**Kick-off: autonomous three-way narrow-aisle forklift**

We run pallet stores for customers, and we build and repair our own equipment. We need a driverless forklift that stays straight in the aisle while its forks serve the left side, the right side and the floor ahead. A person must be able to step on and take over. We will build 60 a year.

**Work**
- Carries 1,500 kg at a load centre of 500 mm. Pallets are 1,000 x 1,200 mm, with the 1,200 side toward the aisle.
- Serves beams up to 4.0 m, and picks pallets off the floor at the aisle ends.
- Travels at 6.5 km/h or more with the load stowed, and lifts it at 0.15 m/s or more.
- Runs five hours between charges at an average draw of 3 kW. Our chargers are 48 V, with 320 A plugs.

**Site**
- Aisles are 1,600 mm between stored pallets. Guide rails stand 1,560 mm apart and 120 mm high; the lowest beams clear them.
- Doorways are 3,000 mm high. Parking bays are 3.3 m long.
- The floor is dry, level concrete, ground flat for narrow-aisle trucks. The empty truck may weigh 6.3 t.

**Fit and safety**
- Takes our stock forks, ISO 2328 class II.
- Protects the driver from falling objects to ISO 6055.
- Detects people all round. Any stop button must halt every motion.

**Service**
- Our fitters must be able to change the drive wheel, traction motor and battery on site with the mast standing.

This is a mid-priced machine: cost matters, but a truck stuck in an aisle costs us more. Our shop is a steel fabricator with ordinary machine tools. There is no budget for press tools or moulds, and welding and edge finishing are done by hand.

# The design

**Where 1,500 kg ends up**

The payload weighs 14.7 kN. With the forks ahead, its centre lies 1,382 mm in front of the load-wheel bogies' pins and tips the truck forward with 20.3 kN m. With the forks run out sideways, it lies 1,315 mm from the truck's middle, 675 mm outside the load wheels. These two poses size the head, mast and ballast.

**Swing the forks, not the truck**

The chassis is about 2.1 m long, so it cannot turn in a 1.6 m aisle. Telescopic forks would serve both sides, but could not pick a pallet off the floor ahead. I choose an arm that traverses 1,250 mm across the carriage and swings its forks through 180 degrees.

The pallet's diagonal is 1,562 mm. If swing and traverse move together, the load's centre can stay in the middle of the aisle through the tight part of the turn, which leaves 19 mm on each side. At full traverse the fork heels stand 815 mm from the middle, just past the 800 mm line of stored pallets.

**Over 4 m from under a 3 m door**

The carriage needs 947 mm of rail. With about 1,400 mm of overlap between the sections, as here, two that fit under the door would stop near 3.2 m. Three sections reach 4,500 mm: 1,745 from the free lift and 2,695 from the main lift.

Each rail is two channels of S355, 127 mm deep, welded back to back. Rollers take the fore-and-aft load. The payload's sideways moment, 14.7 kN x 1.315 m = 19.4 kN m, goes to bronze pads; arm and forks raise it to about 23 kN m. On the carriage a pair of pads 915 mm apart takes it, so each sees 25 kN, about 18 MPa on its remaining face.

Three of the outer section's ties stand on blocks 76 mm thick. These carry the frame's corner moments in torsion.

**Two pairs of rams**

I allow 910 kg for carriage, arm and forks, and 825 kg for the moving mast.

- Free lift: 2 x (1,500 + 910) x 9.81 = 47 kN. Two 55 mm bores give 76 kN at 160 bar.
- Main lift: about 59 kN. Two 56 mm plungers give 78.8 kN.

The free lift needs about 20 bar less, so it rises first without a sequence valve. Thick DN10 feeds keep cold oil from using up that lead. At 26 L/min the rams rise 90 mm/s and the forks 180. Hose-burst valves protect all four rams.

**Two racks keep the arm upright**

Forks held sideways twist the arm with 14.7 x 0.690 = 10.1 kN m. Weight-bearing rollers of 80 mm diameter within a 200 mm arm could stand 120 mm apart at most and would see 85 kN each. A wider arm would cost traverse.

Instead, one upright shaft carries a pinion on a lower and an upper rack, 532 mm apart. From the payload, each mesh takes 19 kN, and the shaft carries 19.1 kN x 45 mm = 860 N m. On its 31.9 mm square ends that is about 130 MPa of shear. Whether quenched and tempered 42CrMo4 bears it for life isn't shown: the forks' own weight, bending from the overhung pinions and fatigue at the notches must be added before release. A separate roller on a hard strip carries the weight.

The traverse motor gives 240 N m, or 5.3 kN at the pinion. I estimate a need of 4 kN.

**A pivot that turns half a circle**

A cylinder on a crank passes too near its dead centres over 180 degrees. I use an orbit motor and two gear stages: 46/19 x 45/18 = 6.05. The payload's inertia about the pivot is about 1,020 kg m2. Stopping it from 18 degrees/s in half a second needs 640 N m; the drive is rated at 1,300.

The 90 mm shaft runs in taper roller bearings 370 mm apart, with about 27 kN on each from the payload. The fork carrier follows ISO 2328 class II.

**Wheels and ballast**

Four 145 mm load wheels rock in pairs inside the legs. One 400 mm wheel at the rear drives and steers. Its 5.5 kW motor gives 21 N m x 25 = 525 N m before losses, or 2.6 kN at the tyre; rolling at 2 % of laden weight takes 1.4 kN.

Steering at a standstill needs an estimated 500 N m. That is above the drive's 450 N m rating but within its 900 N m peak.

A castor holds the other rear corner. Its springs carry only 2.9 kN (2 x 50 N/mm x 29 mm), so the drive wheel keeps its grip. After 5 mm it meets a hard stop, which holds the truck when a load reaches out to the right. The 740 kg battery and the steel slabs sit behind the load wheels, the slabs low down.

**Cut plate suits sixty trucks**

With no press tools, the structure is cut plate, sawn bar and channel, welded and then painted. Welding moves bearing seats, so the arm's are bored afterwards. Covers are cut from sheet or plate, and some are folded. Shafts are turned, and gears are hobbed and case hardened. Chain sheaves are C45 with hardened treads.

I buy the drive gearbox, motors, rams, bearings, wheels, forks, controllers and scanners.

**Lines up a moving mast**

Two head hoses and one cable run over three grooved pulleys on the mast, then loop through a tray across the carriage. The free-lift feeds have a fourth pulley. Pressure and return hoses pass under the battery, and the manifold stays outside the electrics' bay.

Three stop buttons drop two contactors in series and cut the supply to the valves and brakes. The brakes then close and the load-holding valves shut.

**Build and repair**

The chassis is welded first, then gets its running gear and machinery. The mast is nested, pinned at its feet and braced to the body. The arm is built on the bench and slid onto its frame. The racks follow: each is set to its pinion, screwed, then reamed and pinned. Battery, covers and guard come last.

The drive wheel leaves through a rear hatch. The traction motor lifts out with its keyed shaft, and the battery rolls out to the right.

**Check against the brief**

- **Payload:** the lift force is met on calculation; the structure's strength is to be tested. Pad friction with the load reached out may raise the main lift's need to about 70 kN; to be tested. The reserve against tipping forward is still to be worked out from the parts' masses.
- **4.0 m beams and floor pick-up:** met; fork tops travel from 60 to 4,500 mm.
- **Speeds:** met; 7.5 km/h stowed against 6.5, and 0.18 m/s lifting against 0.15.
- **Five hours:** to be tested. At an average of 3 kW it takes 15 of the battery's 20.2 kWh.
- **Charger:** met; 48 V and a 320 A plug.
- **Aisle:** the reach is met. Turning a laden pallet with 19 mm a side, less up to 10 mm when the truck stands askew in its 5 mm of guide play, is to be tested.
- **Guide rails:** met; 1,550 mm over the rollers between rails 1,560 mm apart. They run 45 to 97 mm above the floor, below the rails' 120 mm.
- **Doorway:** met; 2,919 mm over the screw heads, under 3,000.
- **Bay:** met; 2,985 mm of the 3,300, with the forks sideways.
- **Mass:** met by estimate; 5.64 t against 6.3 t.
- **Class II forks:** met; the carrier has the class's height of 407 mm.
- **Driverless work:** a navigation lidar, a vehicle computer and a pallet sensor are fitted; to be tested.
- **Driver's place:** met; it has levers, a handwheel and a presence pedal.
- **ISO 6055:** the gaps between slats are 146 mm, and 150 is allowed; the impact is to be tested.
- **Detection and stopping:** four scanners and three stop buttons are fitted; coverage and stopping are to be tested. The only brake keeps its grip over hollows up to 3 mm deep until the drive tyre has worn by 1.7 mm; the site's floor is to be measured.
- **Site service:** met by the layout, though the 400 mm drive wheel has only 11 mm to spare between the hatch's lugs.
- **Cost:** not costed.

**A hollow must not take away the only brake**

Only the drive wheel brakes. At an estimated 1.2 m/s2 the truck needs 1.8 m to stop from full speed. A hollow under the drive wheel alone pushes the castor up. If the castor reaches its stop, it unloads the drive wheel, which then can't stop the truck short of a person.

I estimate that a floor ground flat for narrow-aisle trucks still dips up to 3 mm over the truck's length. That lifts the castor by 3 x 1,598 / 1,518 = 3.2 mm, so a stop after 1 mm would take the brake away. With 5 mm of travel the springs take only 0.3 kN more (2 x 50 N/mm x 3.2 mm). The other 1.8 mm are for tyre wear, which the castor's shim must follow: a thinner one is due by 1.8 x 1,518 / 1,598 = 1.7 mm of wear. A hollow deeper than 4.7 mm would still unload the drive wheel on a new tyre, and one deeper than 3 mm on a tyre worn that far, so the site's floor is to be measured before release and held to 3 mm.

The travel lets the truck lean when a load is out to the right. The castor stands 665 mm from the line between the drive wheel and the right load wheels, so at 4,500 mm the forks can move 4,500 x 5 / 665 = 34 mm, and the left load wheels can lift 8 mm. This takes an estimated 1 kN m from the sideways reserve. How far the truck really leans is to be tested.

These weak spots remain:
- With the load reached out, the sideways reserve is an estimated 14.6 kN m to the left and 15 to the right, so travel is blocked in that pose.
- The outer mast may rack about 6 mm. This stays open until its effect on the forks' place at 4.0 m is calculated.
- Fork spacing is changed by hand.

design.py (build123d, millimetres) builds the pieces and their assembly, and ends with product, the parts list, where each made piece names the folder of its shop programs. Its other words: bodies: what moves as one, the first standing still; joins: how the copies of a body hold; joints: a tree, each at 0 in the pose drawn; stops: copies that meet at the end of a range; couples: gears, screws, belts and cables; rolls: how it runs on the floor; springs: their two ends; cables: drawn only; order: each copy with the way it comes from, and how far; show: about six seconds of the product at work; along: threaded on before the wire is fixed; carries: the load of its use; yearly: how many are made in a year; spec: the ratings, loads, sizes and flows of such a product; drives: what moves each axis; tools: tool points with their payload; tolerances: datums, sizes and fits that matter, by piece. Part 1 of 7:

FILE: design.py
"""Three-way narrow-aisle forklift, 1.5 t. +x points to the rear, -y is the left side, z = 0 is the floor.

Plates are drawn flat, over the truck's own axes, and are stood up in the assembly.
"""

from functools import cache
from math import acos, atan2, cos, degrees, hypot, pi, radians, sin, tan

from build123d import *


# ---------------------------------------------------------------- stock and standards
T2, T3, T5, T6, T10, T13, T16, T19 = 1.9, 3.04, 4.76, 6.35, 9.53, 12.7, 15.88, 19.05  # sheet and plate
T25, T32, T38, T51, T76, T102 = 25.4, 31.75, 38.1, 50.8, 76.2, 101.6
PITCH = {3: 0.5, 4: 0.7, 5: 0.8, 6: 1, 8: 1.25, 10: 1.5, 12: 1.75, 16: 2, 20: 2.5}
CLEAR = {3: 3.4, 4: 4.5, 5: 5.5, 6: 6.6, 8: 9, 10: 11, 12: 13.5, 16: 17.5, 20: 22}
CAP_HEAD = {3: 5.5, 4: 7, 5: 8.5, 6: 10, 8: 13, 10: 16, 12: 18, 16: 24, 20: 30}  # ISO 4762
SUNK_HEAD = {6: 13.44, 10: 22.4}  # ISO 10642
HEX_HEAD = {8: (13, 5.3), 10: (16, 6.4), 16: (24, 10)}  # ISO 4017: across flats, height
CLINCH = {4: (5.4, 7.9, 2), 6: (8.7, 11, 4)}  # self-clinching nuts: shank, body, height
KEYS = {25: (8, 7, 4), 40: (12, 8, 5), 56: (10, 8, 4), 90: (25, 14, 9)}  # DIN 6885 by shaft: width, height, depth in the shaft
SLIP, TIGHT, LEAD = 0.04, 0.02, 1  # off a shaft that slides in, on a seat that is pressed, lead-in chamfer
EDGE_BREAK, CORNER_R = 0.4, 2  # on the cut edges and outer corners that a hand meets
MOTOR_SHAFT_D, MOTOR_KEY, END_THREAD, SHAFT_THREAD = 25, 32, 22, 26  # a motor's shaft and key; depth of the threads in the ends of pins and shafts
SIDES = (-1, 1)
UP, DOWN, LEFT, RIGHT, FRONT, REAR = (0, 0, 1), (0, 0, -1), (0, -1, 0), (0, 1, 0), (-1, 0, 0), (1, 0, 0)

# ---------------------------------------------------------------- chassis
NOSE_X, LEG_IN, LEG_OUT, LEG_Z = -20, 530, 750, 36
LEG_TOP = LEG_Z + T102
LEG_TAPER_X, LEG_END_X, LEG_END_Y = 980, 1670, 652
LOAD_WHEEL_D, LOAD_WHEEL_W, LOAD_WHEEL_Y, WHEEL_WINDOW_W = 145, 127, 640, 168
BOGIE_X, BOGIE_BASE, BOGIE_ROCK, BOGIE_STOP_D, BOGIE_TIE_Z = 227.5, 175, 2.9, 13, 38  # each pair of load wheels rocks on a pin between them
LOAD_WHEEL_X = [BOGIE_X + s * BOGIE_BASE / 2 for s in SIDES]
AXLE_D, WHEEL_SPACER_T, PIN_GROOVE_D, PIN_PROUD, AXLE_PLAY = 25, 3, 18, 13, 0.25
KEEPER_SCREWS = [(s * 40, 28) for s in SIDES]  # from the bogie's pin
FRONT_TIE = (T102, 88.9, 40)  # depth, height, underside
GUIDE_D, GUIDE_W, GUIDE_Y = 100, 40, 725
GUIDE_FRONT, GUIDE_REAR = (-25, 88), (1860, 100)  # x, and the underside of the lug
GUIDE_PAD_SCREWS = [(GUIDE_REAR[0] + s * 50, 150) for s in SIDES]
BODY_X, BODY_END, BODY_Y, BODY_TOP = 1155, 2000, 610, 1318
SKIRT_Z, SKIRT_TOP, SEAM_X = 90, 370, 1895
SKIRT_IN, PANEL_IN = BODY_Y - T25, BODY_Y - T10
PANEL_TOP = [(SEAM_X, 1275), (1640, 1348, 300), (BODY_X + 30, 1342, 20), (BODY_X, BODY_TOP)]
VENT_AT, VENT_R, VENT_SLOT = (1490, 1115), 56, 11
FAN_W, FAN_T, FAN_HOLES = 120, 38, 105
BAY_X, MID_WALL_X, SHELF_Z = BODY_X + T13, 1506, 1040  # battery bay
BALLAST_Z, BAY_MID = LEG_Z + T19, (BAY_X + MID_WALL_X) / 2
BAY_FLOOR = BALLAST_Z + T102 + T38
OIL_DUCT, OIL_DUCT_Z, OIL_HOSE_Y = (90, 60), BAY_FLOOR - T38 / 2, (-25, 25)  # under the battery, for the pressure and the return hose
SUCTION_D, OIL_HOSE_D, OIL_BEND = 40, (24, 27), 100  # hoses DN32, and DN16 and DN19 for pressure and return
REAR_SLAB_X, REAR_SLAB_Z = (1590, 1945), (60, 455)  # weight on the drive wheel
GAS_VENT, GAS_VENT_Y, GAS_VENT_Z, DOOR_NOTCH = (170, 16), (-90, 110, 310), 1028, (220, 70)  # at the top of the battery bay
TRACK_X, TRACK_H, TRACK_SCREW_Y = [BAY_MID + s * 122 for s in SIDES], 17, 530
BATTERY, BATTERY_POST_Y = (334, 1164, 760), 400
BATTERY_Y = BATTERY[1] / 2 - SKIRT_IN  # it is clamped against the left skirt
PLUG_AT, PLUG, PLUG_STUD_D, PLUG_POLES = (1400, 540), (170, 80, 45), 25, 36  # under the shelf, behind the battery door's notch
PLUG_STUDS, PLUG_SCREWS = [(55, s * PLUG_POLES / 2) for s in SIDES], [(25, s * 48) for s in SIDES]
RETAINER_H, RETAINER_L, RETAINER_HOLES = 63.5, 334, 260  # a bar across the right skirt's notch
CLAMP_SCREW_PITCH, CLAMP_SCREW_Z, CLAMP_SCREW_L = 190, 42, 50  # through that bar, onto the battery's case
DOOR_SCREWS = [(x, z) for x in (BODY_X + T13 / 2, MID_WALL_X + T13 / 2) for z in (480, 930)]
CASTOR_H = 240
ENGINE_X, PARTITION_Y, HOOD_Z, DECK_Z, FLOOR_Z = MID_WALL_X + T13, 90, 1255, 500, CASTOR_H + T6  # machine bay and operator's place
DECK_TOP, FLOOR_TOP, COVER_IN = DECK_Z + T32, FLOOR_Z + T51, BODY_END - T3
COVER_R, ENTRY_Y = 30, 520  # rear corners and the operator's way in
REAR_SCREWS = [(PARTITION_Y + T13 / 2, 700), (PARTITION_Y + T13 / 2, 1150), (-150, DECK_Z + T32 / 2), (-500, DECK_Z + T32 / 2)]
HOOD_SCREWS = [(x, y) for x in (1570, 1850) for y in (PARTITION_Y + T13 / 2, T13 - PANEL_IN)]
WHEEL_HATCH_Y, HATCH_LUG_W, HATCH_LUG_EDGE, WHEEL_HATCH_Z = -85, T51, 19, (140, 320)  # the drive wheel leaves through the rear skirt
WHEEL_HATCH_SCREW_Y = (HATCH_LUG_W - HATCH_LUG_EDGE - SKIRT_IN, WHEEL_HATCH_Y - HATCH_LUG_EDGE)
POST_PAD_Y = 490
CONSOLE_SCREWS = [(x, y) for x in (BODY_X + T13 / 2, MID_WALL_X + T13 / 2) for y in (-450, 0, 450)]
LEAD_SLOT, SLOT_Z, GLAND_LAP, SOFT_T, GLAND_T = (-290, 290, 1140, 1200), 1170, 20, 5, 4  # in the front wall, behind the mast
GLAND_SCREWS = [(i * (LEAD_SLOT[1] + GLAND_LAP / 2), z + j * GLAND_LAP / 2) for i in (-1, 0, 1) for j, z in zip(SIDES, LEAD_SLOT[2:])]
WALL_COVER, WALL_COVER_LAP = (-380, 380, 280, 735), 30  # over an inspection window to the battery bay
WALL_COVER_SCREWS = [(i * (WALL_COVER[1] - WALL_COVER_LAP / 2), z - j * WALL_COVER_LAP / 2) for i in (-1, 0, 1) for j, z in zip(SIDES, WALL_COVER[2:])]
CORNER_SCREWS = [(s * 577, 1259) for s in SIDES]  # in the front wall's top corners
MAST_CABLE_Y, LAMP_LEAD_AT = -60, (-250, 1188)
WALL_LEAD_Y = {"left scanner": -235, "encoder": -215, "reference": -185, "valves": -170, "coils": 170, "pressure": 190, "scanner": 210, "right scanner": 235}
MANIFOLD_Z, MANIFOLD, MANIFOLD_PORT, PORT_PITCH, UNION_L = 805, (310, 110, 80), 47, 40, 25  # on the front wall, away from the electrics
COIL_Y, COIL_D, PRESSURE_Y, PRESSURE_D = (-90, -30, 30, 90), 38, 125, 22

# ---------------------------------------------------------------- drive unit and machine bay
DRIVE_AT, DRIVE_WHEEL_D, DRIVE_WHEEL_W = (1745, -340), 400, 165
WHEEL_BOLTS, SLEW_OUTER_BOLTS, SLEW_INNER_BOLTS, TRACTION_BOLTS, BRAKE_BOLTS = (125, 6), (348, 8), (282, 8), (224, 4), (145, 3)  # circle, count
SLEW_Z, SLEW_H, RACE_D, SLEW_BORE = 432, 50, 310, 252
TRACTION_Z, TRACTION_H, TRACTION_D, TRACTION_RATIO, HELICAL_RATIO, LAYSHAFT_Y = 545, 330, 196, 25, 3, 105
TRACTION_PILOT_D, TRACTION_PILOT_H, TRACTION_SHAFT_L, TRACTION_KEY_AT = 180, 4, 48, -27  # the motor's spigot; its shaft and key, from its flange
STEER_M, STEER_RING_Z, STEER_PINION_Z, STEER_WAY = 4, 96, 18, 40
STEER_CENTRES = STEER_M * (STEER_RING_Z + STEER_PINION_Z) / 2
STEER_AT = (DRIVE_AT[0] + STEER_CENTRES * cos(radians(STEER_WAY)), DRIVE_AT[1] + STEER_CENTRES * sin(radians(STEER_WAY)))
STEER_PINION_AT, STEER_PINION_W, STEER_BOLTS = 437, 40, (124, 4)
CASTOR_AT, CASTOR_D, CASTOR_W, CASTOR_TRAIL, CASTOR_PLATE, CASTOR_HOLES = (1780, 400), 180, 130, 45, 212, 180
CASTOR_SPRING, CASTOR_SPRING_Y = (24, 38, 98), 97  # its springs carry 2.9 kN, and leave the rest to the drive wheel
CASTOR_BUMP, CASTOR_DROOP = 5, 8  # it gives way while the drive wheel crosses a hollow, and its stop holds the truck when a load reaches out to the right
PUMP_AT, PUMP_HOLES, PUMP_MOTOR_H, PUMP_MOUNT_H = (1885, -10), 150, 330, 20
PUMP_PORT, PUMP_ELBOW, OIL_DROP_X, FILTER_PORT = 65, (70, 30), ENGINE_X + 21, 46  # the elbow's reach and rise; both hoses go down between mid wall and tank
TANK_AT, TANK, TANK_HOLES = (1655, -15), (190, 190, 620), [(-65, -112), (65, -112), (112, 65)]
PEDAL_AT, PEDAL_HOLES = (1620, 220), 110
SCANNER_AT, FRONT_SCANNER_AT, SCANNER_HOLES = (0, 150), (570, 140), 120  # y and z; x and z, so that it looks over the legs
SIDE_SCANNER_AT = (1075, 557, 191)  # upside down over each leg, between mast and body; it looks along the whole flank, 166 above the floor
HANDWHEEL_AT, HANDWHEEL_HOLES = (1700, -120), 76
FRONT_STOP_AT, HOOD_STOP_AT, SWITCH_HOLE = (545, 1230), (1930, -500), 22.5

# ---------------------------------------------------------------- electrics under the console
PANEL_Z = SHELF_Z + T6
PANEL_FACE = PANEL_Z + T13
PANEL_SCREWS = [(x, y) for x in (1192, 1483) for y in (-475, 475)]
UNITS = {  # middle on the heat plate, then length, width and height
    "traction": ((1315, -395), (212, 155, 75)), "pump": ((1325, -225), (232, 165, 95)), "steering": ((1425, -45), (131, 170, 58)),
    "junction": ((1265, -60), (130, 90, 50)), "contactor 1": ((1435, 100), (100, 60, 95)), "contactor 2": ((1435, 180), (100, 60, 95)),
    "fuse": ((1435, 270), (110, 40, 35)), "converter": ((1265, 205), (140, 90, 50)), "computer": ((1265, 325), (150, 110, 60)),
    "safety": ((1275, 430), (130, 60, 70)), "branch": ((1460, -390), (64, 140, 35))}
FOOT_T, FOOT_EDGE = 6, 8  # flange of each unit, and its holes from the ends
BOARD_AT, BOARD, BOARD_T, BOARD_EDGE, BOARD_LIFT = (1425, 385), (110, 90), 1.6, 5, 8
BOARD_TERMINALS = {"supply": (-36, -36), "safety": (-22, 36), "brake output": (34, 36), "contactor 1": (-8, -36), "contactor 2": (22, -36), "brake": (12, 36),
                   "valves": (42, 11), "head": (42, -10)}
LEAD_WINDOW = (-500, 60, 1090, 1235, 20)  # in the mid wall
LEVER_X, LEVER_BLOCK_Y, LEVER_BLOCK = 1255, -285, (80, 280, 20)
LEVERS = [(-272, -20), (-318, -11), (-366, -3)]  # y and lean
LEVER_THROW = 55  # to the end of the slot; the spring and the stops at 25 degrees inside the bought block are left out
SHORT_LEVER_Y, KEY_AT, STOP_AT, DISPLAY_AT = -165, (1250, -95), (1290, 410), (1300, 200)
HATCH_AT, HATCH, HATCH_LAP = (1428, 290), (120, 190), 24  # over the main fuse
HATCH_SCREWS = [(HATCH_AT[0], HATCH_AT[1] + s * (HATCH[1] + HATCH_LAP) / 2) for s in SIDES]
CONTROL_SCREWS = [(LEVER_X + i * (LEVER_BLOCK[0] / 2 - 8), LEVER_BLOCK_Y + j * (LEVER_BLOCK[1] / 2 - 8)) for i in SIDES
                  for j in SIDES] + [(DISPLAY_AT[0], DISPLAY_AT[1] + s * 85) for s in SIDES]
CONSOLE_TOP = BODY_TOP + T3

# ---------------------------------------------------------------- overhead guard
GUARD_TOP, GUARD_END, GUARD_Y, HOOP_H, HOOP_R, TUBE_WALL = 2260, 1985, 580, 69.85, 115, T6
POST_X, POST_W, POST_WALL, POST_LEAN, KNEE_Z, KNEE_END = 1283, T76, T6, 2.3, 2110, 1480
POST_Z, POST_PORT, POST_PORT_D = BODY_TOP + T19, 700, 20  # the leads of lidar and beacon enter the post this far up
POST_STRIP = (T6, T32, 580)
POST_SCREWS = [(POST_X + s * 70, GUARD_Y - 40) for s in SIDES]
SLAT_X, SLAT_W, SLAT_T, SLAT_Z = [1372 + 203 * k for k in range(3)], 57.15, T32, 2222  # ISO 6055: no gap is over 150, and one slat bears the falling cube
ROOF_TAB_Y = (-420, -110, 110, 420)
LIDAR_AT, LIDAR_HOLES, BEACON_AT = (1474, 490), 100, (1474, 395)

# ---------------------------------------------------------------- mast
RAIL_D, FLANGE, WALL = 127, T38, T13
INNER_X, INNER_Y, STAGGER_X, STAGGER_Y = 620, 372, 70, 54
MIDDLE_X, MIDDLE_Y, OUTER_X, OUTER_Y = INNER_X + STAGGER_X, INNER_Y + STAGGER_Y, INNER_X + 2 * STAGGER_X, INNER_Y + 2 * STAGGER_Y
MAST_Z, MAST_TOP, OUTER_TOP, ROLLER_PLATE_H = 90, 2865, 2805, 140
OUTER_BACK, OUTER_SIDE, OUTER_MID = OUTER_X + RAIL_D, OUTER_Y + FLANGE, OUTER_X + RAIL_D / 2
ROLLER_AHEAD = STAGGER_X - RAIL_D / 2  # a roller's axis, beyond the face of the rail that carries it
ROLLER_D, ROLLER_W, ROLLER_BORE, STUD_COLLAR, SPIGOT_D = 101.2, 25, 40, 2.3, 25
STUD_HOLE_D, STUD_BEVEL = 48, 8  # a mast stud passes through its plate, and is welded from behind
ROLLER_REACH = STAGGER_Y - 2 * WALL  # from a roller plate to the floor of the channel
PAD_L, PAD_HOLES, PAD_SINK, PAD_Z, PAD_ASIDE = 90, 50, 2, 55, STAGGER_X / 2  # side thrust pads; their place from a channel's end and middle
PAD_EDGE, PAD_POCKET = 1.5, (12, 3)  # lead-in and grease pocket
TIE_H, TIE_GAP = 127, 4
INNER_TIE_Z, MIDDLE_TIE_Z, TOP_TIE_H = (240, 1060, 2085), (240, 650, 1060, 1990, 2660), 63.5
OUTER_TIE_X, OUTER_TIE_H, OUTER_TIE_Z, BRACE_TIE_Z = 981, 150, (100, 1990, 2620), 890
CHEEK_T = T76  # as wide as the rail, so that it passes the frame's corner moments in torsion
SEAT_Z, ANCHOR_PLATE_Z = BRACE_TIE_Z + OUTER_TIE_H, OUTER_TIE_Z[1] + OUTER_TIE_H
OPENING_X, OPENING_Y, PLATE_Y, PLATE_END = 952, MIDDLE_Y + FLANGE + 3, 585, 1050
BRACE_Y, BRACE_SCREW_Z = 562, (915, 985)
TRUNNION_Y, TRUNNION_Z, TRUNNION_D, TRUNNION_SCREW = 530, 205, 50, 40
HEAD_BAR = (63.5, T51)
HEAD_SCREWS = [(MIDDLE_X + RAIL_D + HEAD_BAR[0] / 2, y) for y in (-400, -150, 150, 400)]
MAIN_STROKE, FREE_STROKE, FREE_OUT = 1347.5, 872.5, 22.5  # forks from 60 to 4500; the free-lift rods stand out by FREE_OUT as drawn
RAM_Y, RAM_D, RAM_BORE, RAM_ROD, RAM_L, RAM_COLLAR_Z, BLEED_Z = 531, 73, 63, 56, 1690, 2725, 2705
STAY_X, COLLAR_SCREWS = 903, [(x, 2700) for x in (921, 963)]
RAM_Z, RAM_PORT, BURST_VALVE_L = SEAT_Z + T32, 22, 110
FEED_D, FEED_PITCH, FEED_BEND = 16, 21, 60  # DN10 to all four rams: cold, the free lift's long hoses lose 8 of the 22 bar by which it leads the main lift
FREE_AT, FREE_Z, FREE_D, FREE_BORE, FREE_ROD, FREE_L = (548, 408), 565, 63.5, 55, 40, 1068
FREE_EAR_Z, FREE_EAR_AT, YOKE_Z, YOKE_SHEAVE_Z, YOKE_TOP = 1480, (603, 392), 1660, 1755, 1825
CHAIN_R, CHAIN_T, SHEAVE_D, SHEAVE_W, SHEAVE_GAP, SHEAVE_BEARING = 58, 16, 120, 35, 37.4, (25, 72, 24)  # leaf chain BL634
ANCHOR_SET, ANCHOR_H = 28, 78  # thread above the lug, to even the chains and take up their stretch
SHEAVE_RIM, GROOVE_PLAY = 3, 0.5
SHEAVE_ROOT_R = 1  # between the hardened tread and its rims
SHEAVE_X, SHEAVE_Y, SHEAVE_Z = 850, 230, 2555
PULLEY_D, PULLEY_W, PULLEY_BORE, HOSE_R, HOSE_D, HOSE_PITCH = 158, 50, 30, 68, 12, 15
HEAD_LINES, FEED_LINES = (HOSE_D, [k * HOSE_PITCH for k in (-1, 0, 1)]), (FEED_D, [s * FEED_PITCH / 2 for s in SIDES])  # diameter, and places side by side
PULLEY_Y, HANGER_Y = 584, 590  # faces of the pulley plates, and of the head plate under the hanger
LOW_PULLEY, YOKE_PULLEY, TOP_PULLEY = (625, 345), (585, 1935), (778, 2440)
FEED_PULLEY, FEED_PULLEY_Y, HANGER_X = (860, 2470), 372, 800
BUSH_FLANGE = 4
LINE_OFF = 1 + PULLEY_W / 2  # from a pulley's plate to its middle groove
CLAMP, CLAMP_HOLES, MAST_CLAMP_Z, FEED_CLAMP_Z = (76, 24, 26.5), 60, 2055, 345
LAMP_AT, LAMP_D, STALK_D, STALK_BEND, STALK_Z = (995, -505, 2270), 110, 12.7, 25, 2195
ENCODER_AT, ENCODER_HOLES = (505, -270), 100
REFERENCE_Z, SWITCH_REACH, SWITCH_GAP, SWITCH_HOLES = 480, 68, 5, 50  # the carriage covers the reference switch until the forks are 450 up

# ---------------------------------------------------------------- carriage and traverse frame
FRAME_X, FRAME_Y, TRACK_D, TRACK_RAIL_H, TRACK_WALL = 368, 720, 127, 69.85, T25
LOW_RAIL_Z, TOP_RAIL_Z = 250, 890
FRAME_BACK, TRACK_MID, LOW_RAIL_TOP = FRAME_X + TRACK_D, FRAME_X + TRACK_D / 2, LOW_RAIL_Z + TRACK_RAIL_H
END_PLATE_X, TRAY_X, TRAY_Z, UPRIGHT_Y = (388, 512), (388, FRAME_BACK - T38), (520, 740), 470
CARRIAGE_Y = INNER_Y - WALL - ROLLER_REACH
REFERENCE_Y, SWITCH_POST_X = T32 + SWITCH_GAP + SWITCH_REACH - CARRIAGE_Y, 693
CARRIAGE_ROLLER_Z, CARRIAGE_PAD_Z, CARRIAGE_LUG_Z, CARRIAGE_TIE_Z = (222, 1000), (153, 1068), 400, 430
CARRIAGE_WEB_X, WELD_LAND = 650, 10  # a level web behind each rail takes the sideways load's moment into the carriage's sides
CARRIAGE_WEB_Z = (LOW_RAIL_Z + WELD_LAND, TOP_RAIL_Z + TRACK_RAIL_H - WELD_LAND - T13)
SLOPE_FOOT, SLOPE_TOP = (FRAME_BACK + 10, 962), (592, 1072)
HOSE_BRACKET_Z, TRAY_PORT_Z, ELBOW = 700, (582, 612, 642), (240, 40, 30)  # an elbow's length, drop and stand-off
TRAY_LINER = (620, 186)  # a wear plate on the tray's web, where the lines roll
END_PLATE_HOLES = [(437, z) for z in (406, 429)]
RACK_M, RACK_X, RACK_W, RACK_H, RACK_GAPS, RACK_L, RACK_CLEAR = 5, 353, T51, T38, 87, 1382, 14  # a rack slides in this far behind its mesh
# Each rack is set to its pinion within the play of its wide holes, and screwed down; then its pins' holes are drilled on into the rail and reamed
RACK_SCREWS, RACK_PINS = [(31, 180 * k - 630) for k in range(8)], [(31, 360 * k - 540) for k in range(4)]
RACK_HOLE, RACK_WASHER = 13.5, (10.5, 20, 2)  # ISO 7089 M10
STRIP_X, STRIP_W, STRIP_SCREW_Y = 422, 30, 678  # behind the lower rack
LIMIT_AT, VANE = (END_PLATE_X[0] - SWITCH_GAP - SWITCH_REACH, 770), (40, 50)
STOP_SCREWS = [(TRACK_MID + s * 35, TRACK_WALL / 2) for s in SIDES]
ARM_Y, ARM_ROLLER_Y, ARM_ROLLER_D, ARM_ROLLER_W, ARM_ROLLER_BORE = 625, 52, 75.8, 40, 35
LOAD_ROLLER_D, LOAD_ROLLER_W, LOAD_COLLAR_D, LOAD_SCREW_Y = 80, 29, 44, 54  # carries the arm's weight and its load
BUFFER_T = FRAME_Y - ARM_Y - ARM_ROLLER_Y - ARM_ROLLER_D / 2

# ---------------------------------------------------------------- arm; y counts from its middle
ARM_W, BEAM_W, COLUMN_X, COLUMN_END, ARM_END = 200, 160, 97, 335, 460
ARM_TOP_Z, ARM_DECK_Z, BULKHEAD_X = 968, 570, -340
ARM_Z, ARM_COLLAR = 244, 8  # top of the arm's floor; room under a roller for its stud's weld
COLUMN_WINDOW = (-76, 6, 660, 755, 12)  # for hoses and leads
ARM_DECK_TOP, COLUMN_IN = ARM_DECK_Z + T38, ARM_W / 2 - T13
PINION_Z, PINION_W, PINION_BOSS, SHAFT_BEARING, SHAFT_D = 18, 40, 6, (40, 80, 23), 47.625
PINION_R, PINION_BOSS_D = RACK_M * PINION_Z / 2, 52
SHOULDER_R, BEARING_CORNER = 1, 1.1  # at the traverse shaft's shoulders, and on the bore of a 22208, which clears them
SQUARE, SQUARE_R, SQUARE_PLAY, SQUARE_RELIEF_D, FLAT_R = 32, 4, 0.1, 43, 6.35  # the square ends of the traverse shaft
SHAFT_X = RACK_X + RACK_M - PINION_R
TRAVERSE_MOTOR_X, TRAVERSE_BOLTS, TRAVERSE_MOTOR_L = SHAFT_X - 2 * PINION_R, (102, 4), 340
SEAT_OFF = (RACK_H + PINION_W) / 2 + PINION_BOSS  # each pinion stands in the middle of its rack's height, and in front of the rail
LOW_SEAT_Z, TOP_SEAT_Z = LOW_RAIL_TOP + SEAT_OFF, TOP_RAIL_Z - SEAT_OFF
PIVOT_X, PIVOT_BEARING, PIVOT_SEAL, PIVOT_COLLAR_D, PIVOT_PILOT, NUT_H = -465, (90, 140, 32), (105, 125, 12), 106, 50, 16
SHIELD_T, SHIM_T, SEAL_BOSS_D = 0.5, 1, 156  # a bearing's sealing ring; the shims that set the pivot's preload
PIVOT_LOW, PIVOT_MID = ARM_Z - T38, (ARM_Z + ARM_DECK_Z) / 2
CAGE_ROOM = T38 - PIVOT_BEARING[2]
LUG_PITCH, LUG_R, CARRIER_SCREW_X = 186, 64, 20.5
SLEEVE_L = (ARM_DECK_TOP - PIVOT_LOW) / 2 - PIVOT_BEARING[2] - (LUG_PITCH + T76) / 2 - SHIM_T
SWING_M, SWING_GEAR_Z, IDLER_Z, SWING_W, GEAR_BOLTS = 4, 45, 18, 40, (78, 8)  # second stage
FIRST_M, IDLER_WHEEL_Z, SWING_PINION_Z, FIRST_W = 3, 46, 19, 35  # first stage
IDLER_X = PIVOT_X + SWING_M * (SWING_GEAR_Z + IDLER_Z) / 2
SWING_MOTOR_X, SWING_BOLTS = IDLER_X + FIRST_M * (IDLER_WHEEL_Z + SWING_PINION_Z) / 2, (82.5, 4)
FIRST_AT, SWING_GEAR_AT, BRIDGE_Z = ARM_DECK_TOP + 3, ARM_DECK_TOP + 40, ARM_DECK_TOP + 93.5
IDLER_HUB, IDLER_BORE, IDLER_PIN_D = 56, 35, 30
BRIDGE_POST, BRIDGE_POST_Y, BRIDGE_HOLES = (88.9, T19), 86, 60
BRIDGE_SCREWS = [(IDLER_X + i * BRIDGE_HOLES / 2, j * BRIDGE_POST_Y) for j in SIDES for i in SIDES]
SENSOR_HOLES = 44
VALVE_AT, VALVE, MODULE_AT, MODULE = (40, 0), (90, 180, 55), (-115, 0), (150, 110, 50)
SAFETY_Z, SAFETY = 830, (130, 60, 40)  # the head's safety input module, on the column's front
VALVE_COIL_Y, SWING_PORT_Z = (12, 58), 420
HAND_HOLE, HAND_LAP = (-205, -55, 345, 452), 20  # to the swing motor's ports
HAND_SCREWS = [(x + i * HAND_LAP / 2, z + j * HAND_LAP / 2) for i, x in zip(SIDES, HAND_HOLE[:2]) for j, z in zip(SIDES, HAND_HOLE[2:])]
ARM_COVER_Z, ARM_LID_Z, HOOD_FOOT_X, HOOD_SLOPE, ROOF_END = 590, 730, -105, 65, 365
ARM_ROOF_Z, LID_SPACER_L = ARM_TOP_Z + T32, ARM_LID_Z - T2 - ARM_DECK_TOP
ARM_COVER_SCREW_X, ARM_COVER_SCREW_Z = (-400, -20), 598
ROOF_SCREWS, LID_SCREWS = [(270, s * 80) for s in SIDES], [(x, 75) for x in (-280, -130)]
SWING_BUFFER_AT, SWING_BUFFER = (-130, 500), (50, 28)
FLOOR_GLAND_AT = (-146, 40)  # for the pallet sensor's lead

# ---------------------------------------------------------------- fork carrier (ISO 2328 class II) and forks
CARRIER_W, CARRIER_Z, CARRIER_H, LIP_T, LIP_H, LIP_ANGLE = 810, 140, 407, 16, 13, 20
CARRIER_BACK = BEAM_W / 2 + SWING_BUFFER[1]  # it lies on a buffer at each end of the swing
CARRIER_FACE, CARRIER_TOP, LIP_SLOPE = CARRIER_BACK + T32, CARRIER_Z + CARRIER_H, tan(radians(LIP_ANGLE))
NOTCH_X, NOTCH_W, NOTCH_DEPTH = [s * 60 * k for s in SIDES for k in range(2, 6)], 16, 12.5
FORK_STOPS = [(s * 385, CARRIER_TOP - 35) for s in SIDES]
LATCH_D, LATCH_IN, LATCH_LIFT, LATCH_THREAD = 14, 10, 12, 30
FORK_L, FORK_W, FORK_T, FORK_X, FORK_Z, FORK_TOP = 1000, 125, 50, 180, 105, 588
PALLET_SENSOR_HOLES = 44
PAYLOAD, LOAD_CENTRE = 1500, 500


# ================================================================ features and places
def outline(*corners, mode=Mode.ADD):
    """A polygon in the open sketch; a third number rounds that corner."""
    face = Face(Wire.make_polygon([c[:2] for c in corners]))
    for x, y, radius in (c for c in corners if len(c) == 3):
        face = face.fillet_2d(radius, [face.vertices().sort_by_distance((x, y, 0))[0]])
    add(face, mode=mode)


def rect(x0, x1, y0, y1, radius=0, mode=Mode.ADD):
    outline(*[(x, y, radius) if radius else (x, y) for x, y in ((x0, y0), (x1, y0), (x1, y1), (x0, y1))], mode=mode)


def disc(d, *centres, mode=Mode.ADD):
    with Locations(*centres):
        Circle(d / 2, mode=mode)


def holes(d, *centres):
    disc(d, *centres, mode=Mode.SUBTRACT)


def across_x(*half):
    """The corners of an outline that is symmetric about x = 0, from those of one half."""
    return [*half, *[(-c[0], *c[1:]) for c in reversed(half)]]


def across_y(*half):
    return [*half, *[(c[0], -c[1], *c[2:]) for c in reversed(half)]]


def ring_of(bolts, centre=(0, 0), start=45):
    """Centres on a bolt circle (diameter, count)."""
    d, count = bolts
    return [(centre[0] + d / 2 * cos(a), centre[1] + d / 2 * sin(a)) for a in (radians(start + 360 * k / count) for k in range(count))]


def four(dx, dy, centre=(0, 0)):
    return [(centre[0] + i * dx / 2, centre[1] + j * dy / 2) for i in SIDES for j in SIDES]


def two(dx, dy, centre=(0, 0)):
    return [(centre[0] + s * dx / 2, centre[1] + s * dy / 2) for s in SIDES]


def feet(size, centre=(0, 0)):
    """Screw holes of a boxed unit: four, or two on a narrow one."""
    span = size[0] - 2 * FOOT_EDGE
    return four(span, size[1] - 2 * FOOT_EDGE, centre) if size[1] > 100 else two(span, 0, centre)


def aim(point, way):
    """A place at the point, with its z along the way."""
    return Location(Plane(point, z_dir=way))


def on_top(z, centres):
    return [Pos(x, y, z) for x, y in centres]


def block(x0, x1, y0, y1, z0, z1, radius=0, mode=Mode.ADD):
    with BuildSketch(Plane.XY.offset(z0)) as plan:
        rect(x0, x1, y0, y1, radius)
    extrude(plan.sketch, z1 - z0, mode=mode)


def rod(d, z0, z1, *places, mode=Mode.ADD):
    """Cylinders from z0 to z1, on the axis or at each place."""
    for place in places or [(0, 0)]:
        place = place if isinstance(place, Location) else Pos(*place)
        add(place * Solid.make_cylinder(d / 2, z1 - z0, Plane.XY.offset(z0)), mode=mode)


def bore(d, z0, z1, *places):
    rod(d, z0, z1, *places, mode=Mode.SUBTRACT)


def turned(*profile, at=(Location(),), mode=Mode.ADD):
    """Revolves (radius, z) corners about z."""
    body = Solid.revolve(Face(Wire.make_polygon([(r, 0, z) for r, z in profile])), 360, Axis.Z)
    add([place * body for place in at], mode=mode)


def drilled(d, depth, *places):
    """Blind holes with the drill's point, down from each place."""
    turned((0, 0), (d / 2, 0), (d / 2, -depth), (0, -depth - d / 2 * tan(radians(31))), at=places, mode=Mode.SUBTRACT)


def tapped(m, depth, *places):
    """Blind threads, down from each place; the tap drill goes three pitches further."""
    drilled(round(m - PITCH[m] + 0.01, 1), depth + 3 * PITCH[m], *places)
    bore(m, -depth, 0, *places)


def countersunk(t, *places, m=10, sunk=0):
    """Holes through t for ISO 10642, whose head lies so far below the face."""
    r, head = CLEAR[m] / 2, SUNK_HEAD[m] / 2 + sunk
    turned((0, 0), (head, 0), (r, r - head), (r, -t), (0, -t), at=places, mode=Mode.SUBTRACT)


def break_edges(faces, *rounds):
    """In the open part: breaks the outline, windows and slots of these faces, and their round holes of these diameters."""
    edges = [edge for face in faces for edge in face.edges() if not edge.is_closed or round(2 * edge.radius, 2) in rounds]
    chamfer([edge for edge in edges if edges.count(edge) == 1], EDGE_BREAK)


def plate_faces(plate):
    """The underside and the top of a flat plate, or the ends of a sawn length."""
    flats = plate.faces().filter_by(Plane.XY).group_by(Axis.Z)
    return flats[0] + flats[-1]


def sheet_faces(sheet, t):
    """Both skins of a folded sheet: all that is wider than its thickness."""
    return sheet.faces().filter_by(lambda face: 2 * face.area > t * face.outer_wire().length)


def hex_socket(across, top, depth):
    with BuildSketch(Plane.XY.offset(top)) as socket:
        RegularPolygon(across / 2, 6, major_radius=False)
    extrude(socket.sketch, -depth, mode=Mode.SUBTRACT)


def hexagon(across, z0, z1):
    with BuildSketch(Plane.XY.offset(z0)) as flats:
        RegularPolygon(across / 2, 6, major_radius=False)
    extrude(flats.sketch, z1 - z0)


def hub_bore(d, length):
    """The bore of a hub on z = 0, with a lead-in at each end."""
    r = d / 2
    turned((0, 0), (r + LEAD, 0), (r, LEAD), (r, length - LEAD), (r + LEAD, length), (0, length), mode=Mode.SUBTRACT)


def hub_keyway(d, z0, z1):
    """The keyway of a hub, toward +x."""
    width, height, sunk = KEYS[d]
    block(0, d / 2 + height - sunk + 0.3, -width / 2, width / 2, z0, z1, mode=Mode.SUBTRACT)


def shaft_keyway(d, length, *middles):
    """Round-ended keyways in a shaft along z, toward +x."""
    width, height, sunk = KEYS[d]
    with BuildSketch(Plane.YZ.offset(d / 2 - sunk)) as slots:
        with Locations(*[(0, z) for z in middles]):
            SlotOverall(length, width, rotation=90)
    extrude(slots.sketch, height, mode=Mode.SUBTRACT)


def key_at(d, z):
    return Pos(d / 2 - KEYS[d][2], 0, z)


BACKLASH, HOB_TIP = 0.06, 0.25  # in modules


@cache
def teeth(module, count):
    """The outline of a hobbed 20 degree spur gear, with a tooth on +x."""
    angle, pitch_r, tip_r = radians(20), module * count / 2, module * (count / 2 + 1)
    round_r, sunk = HOB_TIP * module, (1.25 - HOB_TIP) * module
    aside = (pi + 2 * BACKLASH) * module / 4 - sunk * tan(angle) - round_r / cos(angle)
    flank = []  # radius, and angle from the middle of the gap
    for lean in (radians(a) for a in (0, 20, 38, 52, 61, 66, 70)):  # the root, which the hob's tip leaves
        u, v = sunk * tan(lean) + round_r * sin(lean), pitch_r - sunk - round_r * cos(lean)
        flank.append((hypot(u, v), atan2(u, v) - (sunk * tan(lean) - aside) / pitch_r))
    start = flank[-1][0]
    for r in (start + (tip_r - start) * k / 6 for k in range(1, 7)):  # the involute
        at = acos(pitch_r * cos(angle) / r)
        flank.append((r, (pi + 2 * BACKLASH) / (2 * count) + tan(at) - at - tan(angle) + angle))
    polar = lambda r, a: (r * cos(a), r * sin(a), 0)
    step, edges = 2 * pi / count, []
    for gap in (step * (k + 0.5) for k in range(count)):
        rise, fall = [polar(r, gap + a) for r, a in flank], [polar(r, gap + step - a) for r, a in reversed(flank)]
        edges += [Edge.make_three_point_arc(polar(flank[0][0], gap - flank[0][1]), polar(flank[0][0], gap), rise[0]), Edge.make_spline(rise),
                  Edge.make_three_point_arc(rise[-1], polar(tip_r, gap + step / 2), fall[0]), Edge.make_spline(fall)]
    return Face(Wire(edges))


def in_mesh(turn, count, other, way):
    """How far a gear of other teeth is turned, to mesh with one of count teeth that is turned so far; way points from that one to it."""
    return way + 180 + 180 / other - (turn - way) * count / other


def allowance(t, r, angle):
    """The flat length of a bend."""
    return radians(abs(angle)) * (r + t * k_factor(t, r))


def k_factor(t, r):
    return 0.38 if r <= t else 0.43 if r <= 3 * t else 0.5


def folded(blank, t, r, bends):
    """A flat blank, folded along y. bends: (x at which the bend begins, degrees upward)."""
    size = blank.bounding_box()
    strip = lambda x0, x1: blank & Face(Wire.make_polygon([(x0, size.min.Y - 1), (x1, size.min.Y - 1), (x1, size.max.Y + 1), (x0, size.max.Y + 1)]))
    at, start, solids = Location(), size.min.X - 1, []
    for x, angle in [*bends, (size.max.X + 1, 0)]:
        solids += [at * Solid.extrude(face, (0, 0, t)) for face in strip(start, x).faces()]
        if angle:
            start = x + allowance(t, r, angle)
            zone, centre = strip(x, start).bounding_box(), Pos(x, 0, t + r if angle > 0 else -r)
            section = Face(Wire.make_polygon([(x, zone.min.Y, 0), (x, zone.max.Y, 0), (x, zone.max.Y, t), (x, zone.min.Y, t)]))
            solids.append(at * Solid.revolve(section, abs(angle), Axis(centre.position, LEFT if angle > 0 else RIGHT)))
            at = at * centre * Rot(0, -angle, 0) * centre.inverse() * Pos(x - start, 0, 0)
    with BuildPart() as sheet:
        add(solids)
    return sheet.part


def flank_at(y):
    """Stands a plate that is drawn over x and z on the plane at y; its thickness runs to the left."""
    return Pos(0, y, 0) * Rot(90, 0, 0)


def flanks(y, t):
    """A left and a right plate, from y outward."""
    return [flank_at(-y), flank_at(y + t)]


def cross_at(x):
    """Stands a plate that is drawn over y and z on the plane at x; its thickness runs to the rear."""
    return Location(Plane.YZ.offset(x))


def levels(z, t):
    """A level plate that is drawn on the right side: turned over for the left, and as drawn."""
    return [Pos(0, 0, z + t) * Rot(180, 0, 0), Pos(0, 0, z)]


def bar(w, h, length):
    """A sawn flat bar along z."""
    with BuildPart() as piece:
        with BuildSketch():
            Rectangle(w, h)
        extrude(amount=length)
        break_edges(plate_faces(piece))
    return piece.part


def channel(w, h, wall, length):
    """A sawn channel along z, with its back on y = 0."""
    with BuildPart() as piece:
        with BuildSketch():
            rect(-w / 2, w / 2, 0, h)
            rect(wall - w / 2, w / 2 - wall, wall, h, mode=Mode.SUBTRACT)
        extrude(amount=length)
        break_edges(plate_faces(piece))
    return piece.part


def athwart(x, y, z):
    """Lays a bar or channel across the truck, from y to the left; its own y points up."""
    return Pos(x, y, z) * Rot(90, 0, 0)


# ================================================================ standard parts
@cache
def cap_screw(m, length):
    with BuildPart() as screw:
        head, end = CAP_HEAD[m] / 2, min(0.12 * m, 0.6)
        turned((0, -length), (m / 2 - end, -length), (m / 2, end - length), (m / 2, 0), (head, 0), (head, 0.9 * m), (head - 0.1 * m, m), (0, m))
        hex_socket(0.8 * m, m, 0.55 * m)
    return screw.part


@cache
def hex_bolt(m, length):
    """Threaded up to its head."""
    across, height = HEX_HEAD[m]
    with BuildPart() as bolt:
        turned((0, -length), (m / 2 - 0.6, -length), (m / 2, 0.6 - length), (m / 2, 0), (0, 0))
        hexagon(across, 0, height)
    return bolt.part


@cache
def button_screw(length):
    with BuildPart() as screw:
        turned((0, -length), (2.4, -length), (3, 0.6 - length), (3, 0), (5.25, 0), (5.25, 0.5), (4.75, 1.3), (3.6, 2.5), (2.5, 3.3), (0, 3.3))
        hex_socket(4, 3.3, 2.1)
    return screw.part


@cache
def sunk_screw(m, length):
    r, head = m / 2, SUNK_HEAD[m] / 2
    with BuildPart() as screw:
        turned((0, -length), (0.8 * r, -length), (r, 0.2 * r - length), (r, r - head), (head, 0), (0, 0))
        hex_socket(0.6 * m, 0, 0.44 * m)
    return screw.part


@cache
def set_screw(m, length):
    r = m / 2
    with BuildPart() as screw:
        turned((0, -length), (0.7 * r, -length), (r, 0.3 * r - length), (r, 0), (0, 0))
        hex_socket(r, 0, 0.6 * m)
    return screw.part


@cache
def clinch_nut(m):
    shank, body, height = CLINCH[m]
    with BuildPart() as piece:
        turned((m / 2, -0.9), (shank / 2, -0.9), (shank / 2, 0), (body / 2, 0), (body / 2, height), (m / 2, height))
    return piece.part


@cache
def dowel(d, length, wall=None):
    """A dowel pin or, with a wall, a spring pin as driven in; it stands on z = 0."""
    inside, r = (d / 2 - wall, d / 2 + TIGHT) if wall else (0, d / 2)
    with BuildPart() as piece:
        turned((inside, 0), (r - LEAD, 0), (r, LEAD), (r, length - LEAD), (r - LEAD, length), (inside, length))
    return piece.part


def grommet(inside, hole, t):
    """z = 0 lies on the outer face of a wall of thickness t."""
    with BuildPart() as piece:
        r = hole / 2
        turned((inside / 2, 2), (r + 2, 2), (r + 2, 0), (r, 0), (r, -t), (r + 0.7, -t), (r, -t - 2), (inside / 2, -t - 2))
    return piece.part


def edge_trim(y0, y1, z0, z1, radius):
    """Lines a window in a wall."""
    with BuildPart() as trim:
        block(y0, y1, z0, z1, 0, T13, radius)
        block(y0 + 2, y1 - 2, z0 + 2, z1 - 2, 0, T13, radius - 2, mode=Mode.SUBTRACT)
    return trim.part


@cache
def nut(m, across, height):
    with BuildPart() as piece:
        hexagon(across, 0, height)
        bore(m, 0, height)
    return piece.part


@cache
def ring(inside, outside, width):
    """A washer, a bush, a seal or one ring of a ball bearing."""
    with BuildPart() as piece:
        rod(outside, 0, width)
        bore(inside, 0, width)
    return piece.part


def race(bearing):
    return bearing[0] + 0.32 * (bearing[1] - bearing[0])


def bearing_ring(bearing, outer):
    """The balls or rollers are drawn as a ridge of the inner ring, in the groove of the outer one."""
    play, seat, half = 0.05 * outer, bearing[outer] / 2, bearing[2] / 2
    r = race(bearing) / 2 + play
    with BuildPart() as piece:
        turned(*across_y((seat, half), (r, half), (r, 4 + play), (r + 6, 4 + play)), at=[Pos(0, 0, half)])
    return piece.part


def outer_ring(bearing):
    return ring(race(bearing) + 0.1, bearing[1], bearing[2])


@cache
def key(d, length):
    with BuildPart() as piece:
        with BuildSketch(Plane.YZ):
            SlotOverall(length - 0.2, KEYS[d][0] - 0.02, rotation=90)
        extrude(amount=KEYS[d][1])
    return piece.part


def boxed_unit(size):
    """The flanged case of a controller or converter, in the open part."""
    length, width, height = size
    block(-length / 2, length / 2, -width / 2, width / 2, 0, FOOT_T, 4)
    block(2 * FOOT_EDGE - length / 2, length / 2 - 2 * FOOT_EDGE, -width / 2, width / 2, FOOT_T, height, 6)
    bore(CLEAR[6], 0, FOOT_T, *feet(size))


# ================================================================ chassis
WHEEL_BEARING = (25, 62, 24)  # 4305
AXLE_Z, GUIDE_NOTCH = LOAD_WHEEL_D / 2, GUIDE_D + 16
WINDOW_X = (LOAD_WHEEL_X[0] - AXLE_Z - 7.5, LOAD_WHEEL_X[1] + AXLE_Z + 7.5)
BOGIE_IN, BOGIE_END = LOAD_WHEEL_W / 2 + WHEEL_SPACER_T + AXLE_PLAY, BOGIE_BASE / 2 + 26
DUCT_WINDOW = (-OIL_DUCT[0] / 2, OIL_DUCT[0] / 2, OIL_DUCT_Z - 18, OIL_DUCT_Z - 18 + OIL_DUCT[1], 12)


def make_right_leg():
    with BuildPart() as leg:
        with BuildSketch() as plan:
            outline((NOSE_X, LEG_IN, CORNER_R), (BODY_X, LEG_IN, CORNER_R), (BODY_X, BODY_Y), (LEG_END_X, BODY_Y, CORNER_R), (LEG_END_X, LEG_END_Y, CORNER_R),
                    (LEG_TAPER_X, LEG_OUT, 400), (NOSE_X, LEG_OUT))
            holes(GUIDE_NOTCH, (GUIDE_FRONT[0], GUIDE_Y))
            fillet(plan.vertices().sort_by_distance((GUIDE_FRONT[0], GUIDE_Y, 0))[:2], CORNER_R)
            rect(*WINDOW_X, LOAD_WHEEL_Y - WHEEL_WINDOW_W / 2, LOAD_WHEEL_Y + WHEEL_WINDOW_W / 2, 8, mode=Mode.SUBTRACT)
        extrude(amount=T102)
        break_edges(plate_faces(leg))
        bore(AXLE_D, LEG_IN - LEG_OUT, 0, aim((BOGIE_X, LEG_IN, AXLE_Z - LEG_Z), LEFT))
        bore(8, LEG_IN - LOAD_WHEEL_Y, 0, *[aim((BOGIE_X + x, LEG_IN, AXLE_Z + z - LEG_Z), LEFT) for x, z in KEEPER_SCREWS])
    return leg.part


def make_left_leg():
    return mirror(make_right_leg(), Plane.XZ)


def make_front_tie():
    return bar(*FRONT_TIE[:2], 2 * LEG_IN)


def make_belly_plate():
    with BuildPart() as plate:
        with BuildSketch():
            rect(NOSE_X + FRONT_TIE[0], BODY_X, -LEG_IN, LEG_IN)
            holes(6, *two(0, ENCODER_HOLES, ENCODER_AT))
        extrude(amount=T19)
        break_edges(plate_faces(plate))
    return plate.part


def make_scanner_bracket():
    y, z = SCANNER_HOLES / 2 + 20, FRONT_SCANNER_AT[1]
    with BuildPart() as bracket:
        with BuildSketch():
            outline(*across_x((y, BALLAST_Z), (y, z + 38, 10)))
            holes(6, *two(SCANNER_HOLES, 0, (0, z)))
        extrude(amount=T10)
    return bracket.part


def make_side_scanner_bracket():
    x, _, z = SIDE_SCANNER_AT
    with BuildPart() as bracket:
        with BuildSketch():
            outline((2 * x - BODY_X, LEG_TOP), (BODY_X, LEG_TOP), (BODY_X, z + 40), (2 * x - BODY_X, z + 40, 10))
            holes(6, *two(SCANNER_HOLES, 0, (x, z)))
            holes(20, (x, z))
        extrude(amount=T10)
    return bracket.part


def make_scanner_guard():  # keeps feet off the rear scanner
    with BuildPart() as guard:
        with BuildSketch():
            outline(*across_y((BODY_END, SCANNER_HOLES / 2 + 20), (BODY_END + 115, 55, 25)))
        extrude(amount=T10)
    return guard.part


def make_switch_post():
    with BuildPart() as post:
        with BuildSketch():
            rect(REFERENCE_Y - 25, REFERENCE_Y + 25, BALLAST_Z, REFERENCE_Z + 40)
            holes(5, *two(0, SWITCH_HOLES, (REFERENCE_Y, REFERENCE_Z)))
        extrude(amount=T13)
        break_edges(plate_faces(post))
    return post.part

def make_guide_lug():
    """Fills the notch at the leg's corner and carries a guide roller."""
    x = GUIDE_FRONT[0]
    with BuildPart() as lug:
        with BuildSketch():
            rect(NOSE_X, x + GUIDE_NOTCH, LEG_IN, LEG_OUT)
            disc(GUIDE_NOTCH - 0.4, (x, GUIDE_Y), mode=Mode.INTERSECT)
            disc(62, (x, GUIDE_Y))
            holes(20, (x, GUIDE_Y))
        extrude(amount=T32)
    return lug.part


def make_guide_pad():
    with BuildPart() as pad:
        with BuildSketch():
            rect(GUIDE_REAR[0] - 68, GUIDE_REAR[0] + 68, SKIRT_Z + 2, 172, 6)
            holes(CLEAR[12], *GUIDE_PAD_SCREWS)
        extrude(amount=T13)
    return pad.part


def make_guide_arm():
    x = GUIDE_REAR[0]
    with BuildPart() as arm:
        with BuildSketch():
            rect(x - 30, x + 30, BODY_Y + T13, GUIDE_Y)
            disc(60, (x, GUIDE_Y))
            holes(20, (x, GUIDE_Y))
        extrude(amount=T25)
    return arm.part


def make_guide_rib():
    y, z = BODY_Y + T13, GUIDE_REAR[1] + T25
    with BuildPart() as rib:
        with BuildSketch():
            outline((y, z), (y + 80, z), (y + 80, z + 8), (y + 10, z + 42), (y, z + 42))
        extrude(amount=T13)
    return rib.part


def make_guide_roller():
    with BuildPart() as roller:
        rod(GUIDE_D, -GUIDE_W - 3, -3)
        fillet(roller.edges().filter_by(GeomType.CIRCLE), 6)
        bore(30.1, -GUIDE_W - 3, -3)
    return roller.part


def make_guide_roller_stud():
    with BuildPart() as stud:
        turned((0, 24), (10, 24), (10, 0), (19, 0), (19, -2.9), (15, -2.9), (15, -GUIDE_W - 3.1), (19, -GUIDE_W - 3.1), (19, -GUIDE_W - 7), (0, -GUIDE_W - 7))
        hex_socket(12, -GUIDE_W + 3, 10)
    return stud.part


def make_load_wheel():
    half, seat, r = LOAD_WHEEL_W / 2, LOAD_WHEEL_W / 2 - WHEEL_BEARING[2], (WHEEL_BEARING[1] - TIGHT) / 2
    with BuildPart() as wheel:
        turned(*across_y((r - 4, seat), (r, seat), (r, half), (AXLE_Z - 4, half), (AXLE_Z, half - 4)))
    return wheel.part


def make_wheel_spacer():
    """Faced to suit the bogie, for 0.5 of end play in all."""
    with BuildPart() as spacer:
        turned((AXLE_D / 2 + 0.1, 0), (16, 0), (16, WHEEL_SPACER_T), (AXLE_D / 2 + 0.1, WHEEL_SPACER_T))
    return spacer.part


def make_axle():
    r, end = (AXLE_D - SLIP) / 2, BOGIE_IN + T16 - AXLE_PLAY
    with BuildPart() as axle:
        turned(*across_y((0, end), (r - LEAD, end), (r, end - LEAD)))
    return axle.part


def make_bogie_plate():
    """Drawn about its pin. The tips of the keeper's screws stand in its two small holes, and end its rocking."""
    x = BOGIE_END
    with BuildPart() as plate:
        with BuildSketch():
            outline(*across_x((x, -28, 24), (x, 26, 24), (52, BOGIE_TIE_Z + 10, 15)))
            holes(AXLE_D, (0, 0), *two(BOGIE_BASE, 0))
            holes(BOGIE_STOP_D, *KEEPER_SCREWS)
        extrude(amount=T16)
        bore(8, BOGIE_BASE / 2 - x, 0, *[aim((s * x, 0, T16 / 2), (s, 0, 0)) for s in SIDES])  # for the axles' set screws
    return plate.part


def make_bogie_tie():
    return bar(T19, T13, 2 * BOGIE_IN)


def make_bogie_pin():
    """z = 0 lies in the leg's inner face; the keeper plate enters the groove."""
    r, end, groove = (AXLE_D - SLIP) / 2, LEG_OUT - LEG_IN - 1, T6 + AXLE_PLAY
    with BuildPart() as pin:
        turned((0, -PIN_PROUD), (r - LEAD, -PIN_PROUD), (r, LEAD - PIN_PROUD), (r, -groove), (PIN_GROOVE_D / 2, -groove),
               (PIN_GROOVE_D / 2, AXLE_PLAY), (r, AXLE_PLAY), (r, end - LEAD), (r - LEAD, end), (0, end))
    return pin.part


def make_axle_keeper():
    """Drawn about the bogie's pin; its fork stands in the pin's groove."""
    x, z = KEEPER_SCREWS[1]
    with BuildPart() as keeper:
        with BuildSketch():
            outline(*across_x((22, -12, 4), (x + 13, z - 8, 8), (x + 13, z + 13, 8)))
            with Locations((0, -10)):
                SlotCenterToCenter(20, PIN_GROOVE_D + 0.8, rotation=90, mode=Mode.SUBTRACT)
            holes(CLEAR[8], *KEEPER_SCREWS)
        extrude(amount=T6)
    return keeper.part


def make_trunnion_bracket():
    with BuildPart() as bracket:
        with BuildSketch():
            outline((OUTER_X + 5, LEG_TOP), (925, LEG_TOP), (925, 285, 10), (OUTER_X + 5, 262, 10))
            holes(TRUNNION_D, (OUTER_MID, TRUNNION_Z))
        extrude(amount=T38)
        break_edges(plate_faces(bracket))
        bore(8, 0, T38, (OUTER_MID + TRUNNION_SCREW, TRUNNION_Z))
    return bracket.part


def make_trunnion_pin():
    """z = 0 lies under its head."""
    r, length = TRUNNION_D / 2 - 0.15, TRUNNION_Y + T38 - OUTER_Y - WALL - 2
    with BuildPart() as pin:
        turned((0, -length), (r - 2, -length), (r, 2 - length), (r, 0), (TRUNNION_SCREW + 10, 0), (TRUNNION_SCREW + 10, 7), (TRUNNION_SCREW + 9, 8), (0, 8))
        bore(CLEAR[8], 0, 8, (TRUNNION_SCREW, 0))
    return pin.part


def make_brace():
    x = OUTER_TIE_X + T19
    with BuildPart() as brace:
        with BuildSketch():
            outline((x, BRACE_TIE_Z - 4), (BODY_X, 804), (BODY_X, 1010), (x, 1010))
        extrude(amount=T38)
        break_edges(plate_faces(brace))
        tapped(16, 32, *[aim((x, z, T38 / 2), FRONT) for z in BRACE_SCREW_Z])
    return brace.part


def wall_outline(bottom):
    return across_x((SKIRT_IN, bottom), (SKIRT_IN, SKIRT_TOP), (PANEL_IN, SKIRT_TOP), (PANEL_IN, BODY_TOP))


def wall_threads():
    tapped(6, 12, *[aim((y, BODY_TOP, T13 / 2), RIGHT) for x, y in CONSOLE_SCREWS[:3]])
    tapped(6, 14, *[aim((PANEL_IN, z, T13 / 2), REAR) for x, z in DOOR_SCREWS[:2]])


def make_front_wall():
    with BuildPart() as wall:
        with BuildSketch():
            outline(*wall_outline(LEG_Z))
            rect(*LEAD_SLOT, 20, mode=Mode.SUBTRACT)
            rect(*DUCT_WINDOW, mode=Mode.SUBTRACT)
            with Locations(*[(y, GAS_VENT_Z) for y in GAS_VENT_Y]):
                SlotOverall(*GAS_VENT, mode=Mode.SUBTRACT)
            rect(*[edge - s * WALL_COVER_LAP for edge, s in zip(WALL_COVER, 2 * SIDES)], 40, mode=Mode.SUBTRACT)
            holes(6, *GLAND_SCREWS, *WALL_COVER_SCREWS, *CORNER_SCREWS, *feet(MANIFOLD, (0, MANIFOLD_Z)))
            holes(SWITCH_HOLE, FRONT_STOP_AT)
        extrude(amount=T13)
        break_edges(plate_faces(wall))
        wall_threads()
    return wall.part


def make_wall_cover():
    with BuildPart() as cover:
        with BuildSketch():
            rect(*WALL_COVER, 8)
            holes(CLEAR[6], *WALL_COVER_SCREWS)
        extrude(amount=T3)
        break_edges(plate_faces(cover))
    return cover.part


def gland_outline(hole):
    y0, y1, z0, z1 = LEAD_SLOT
    rect(y0 - GLAND_LAP, y1 + GLAND_LAP, z0 - GLAND_LAP, z1 + GLAND_LAP, 8)
    holes(hole, *GLAND_SCREWS)


def make_grommet_frame():
    with BuildPart() as frame:
        with BuildSketch():
            gland_outline(CLEAR[6])
            rect(*LEAD_SLOT, 20, mode=Mode.SUBTRACT)
        extrude(amount=T3)
        break_edges(plate_faces(frame))
    return frame.part


def make_hose_grommet():
    """Shuts the front wall's slot and grips each line. The slits through which the lines go in are left out"""
    with BuildPart() as grommet:
        with BuildSketch():
            gland_outline(9.2)  # holds the spacers captive
            holes(HOSE_D, (MAST_CABLE_Y, SLOT_Z))
            holes(6, *[(y, SLOT_Z) for y in WALL_LEAD_Y.values()], LAMP_LEAD_AT)
        extrude(amount=SOFT_T)
    return grommet.part


def make_mid_wall():
    with BuildPart() as wall:
        with BuildSketch():
            outline(*wall_outline(BALLAST_Z))
            rect(-PANEL_IN - 20, FAN_T + 8 - PANEL_IN, VENT_AT[1] - FAN_W / 2 - 4, VENT_AT[1] + FAN_W / 2 + 4, 6, mode=Mode.SUBTRACT)
            rect(*LEAD_WINDOW, mode=Mode.SUBTRACT)
            rect(*DUCT_WINDOW, mode=Mode.SUBTRACT)
        extrude(amount=T13)
        break_edges(plate_faces(wall))
        wall_threads()
    return wall.part


def make_ballast_slab():
    with BuildPart() as slab:
        with BuildSketch():
            rect(BAY_X, MID_WALL_X, -SKIRT_IN, SKIRT_IN)
        extrude(amount=T102)
        break_edges(plate_faces(slab))
    return slab.part


def make_bay_slab():
    """Drawn about the middle of the bay. Two carry the roller tracks, with the oil duct between them."""
    with BuildPart() as slab:
        with BuildSketch():
            rect(BAY_X - BAY_MID, MID_WALL_X - BAY_MID, OIL_DUCT[0] / 2, SKIRT_IN)
        extrude(amount=T38)
        break_edges(plate_faces(slab))
        tapped(8, 18, *on_top(T38, [(x - BAY_MID, TRACK_SCREW_Y) for x in TRACK_X]))
    return slab.part


def make_rear_slab():
    with BuildPart() as slab:
        with BuildSketch():
            rect(*REAR_SLAB_X, *REAR_SLAB_Z, CORNER_R)
        extrude(amount=T102)
        break_edges(plate_faces(slab))
    return slab.part


def make_floor_slab():  # under the operator's floor
    with BuildPart() as slab:
        with BuildSketch():
            rect(ENGINE_X, BODY_END - T25, REAR_SLAB_Z[0], FLOOR_Z, CORNER_R)
        extrude(amount=T102)
        break_edges(plate_faces(slab))
    return slab.part


def skirt_outline():
    rect(BODY_X, BODY_END, SKIRT_Z, SKIRT_TOP)
    holes(12, *GUIDE_PAD_SCREWS)


def make_left_skirt():
    with BuildPart() as skirt:
        with BuildSketch():
            skirt_outline()
        extrude(amount=T25)
        break_edges(plate_faces(skirt))
    return skirt.part
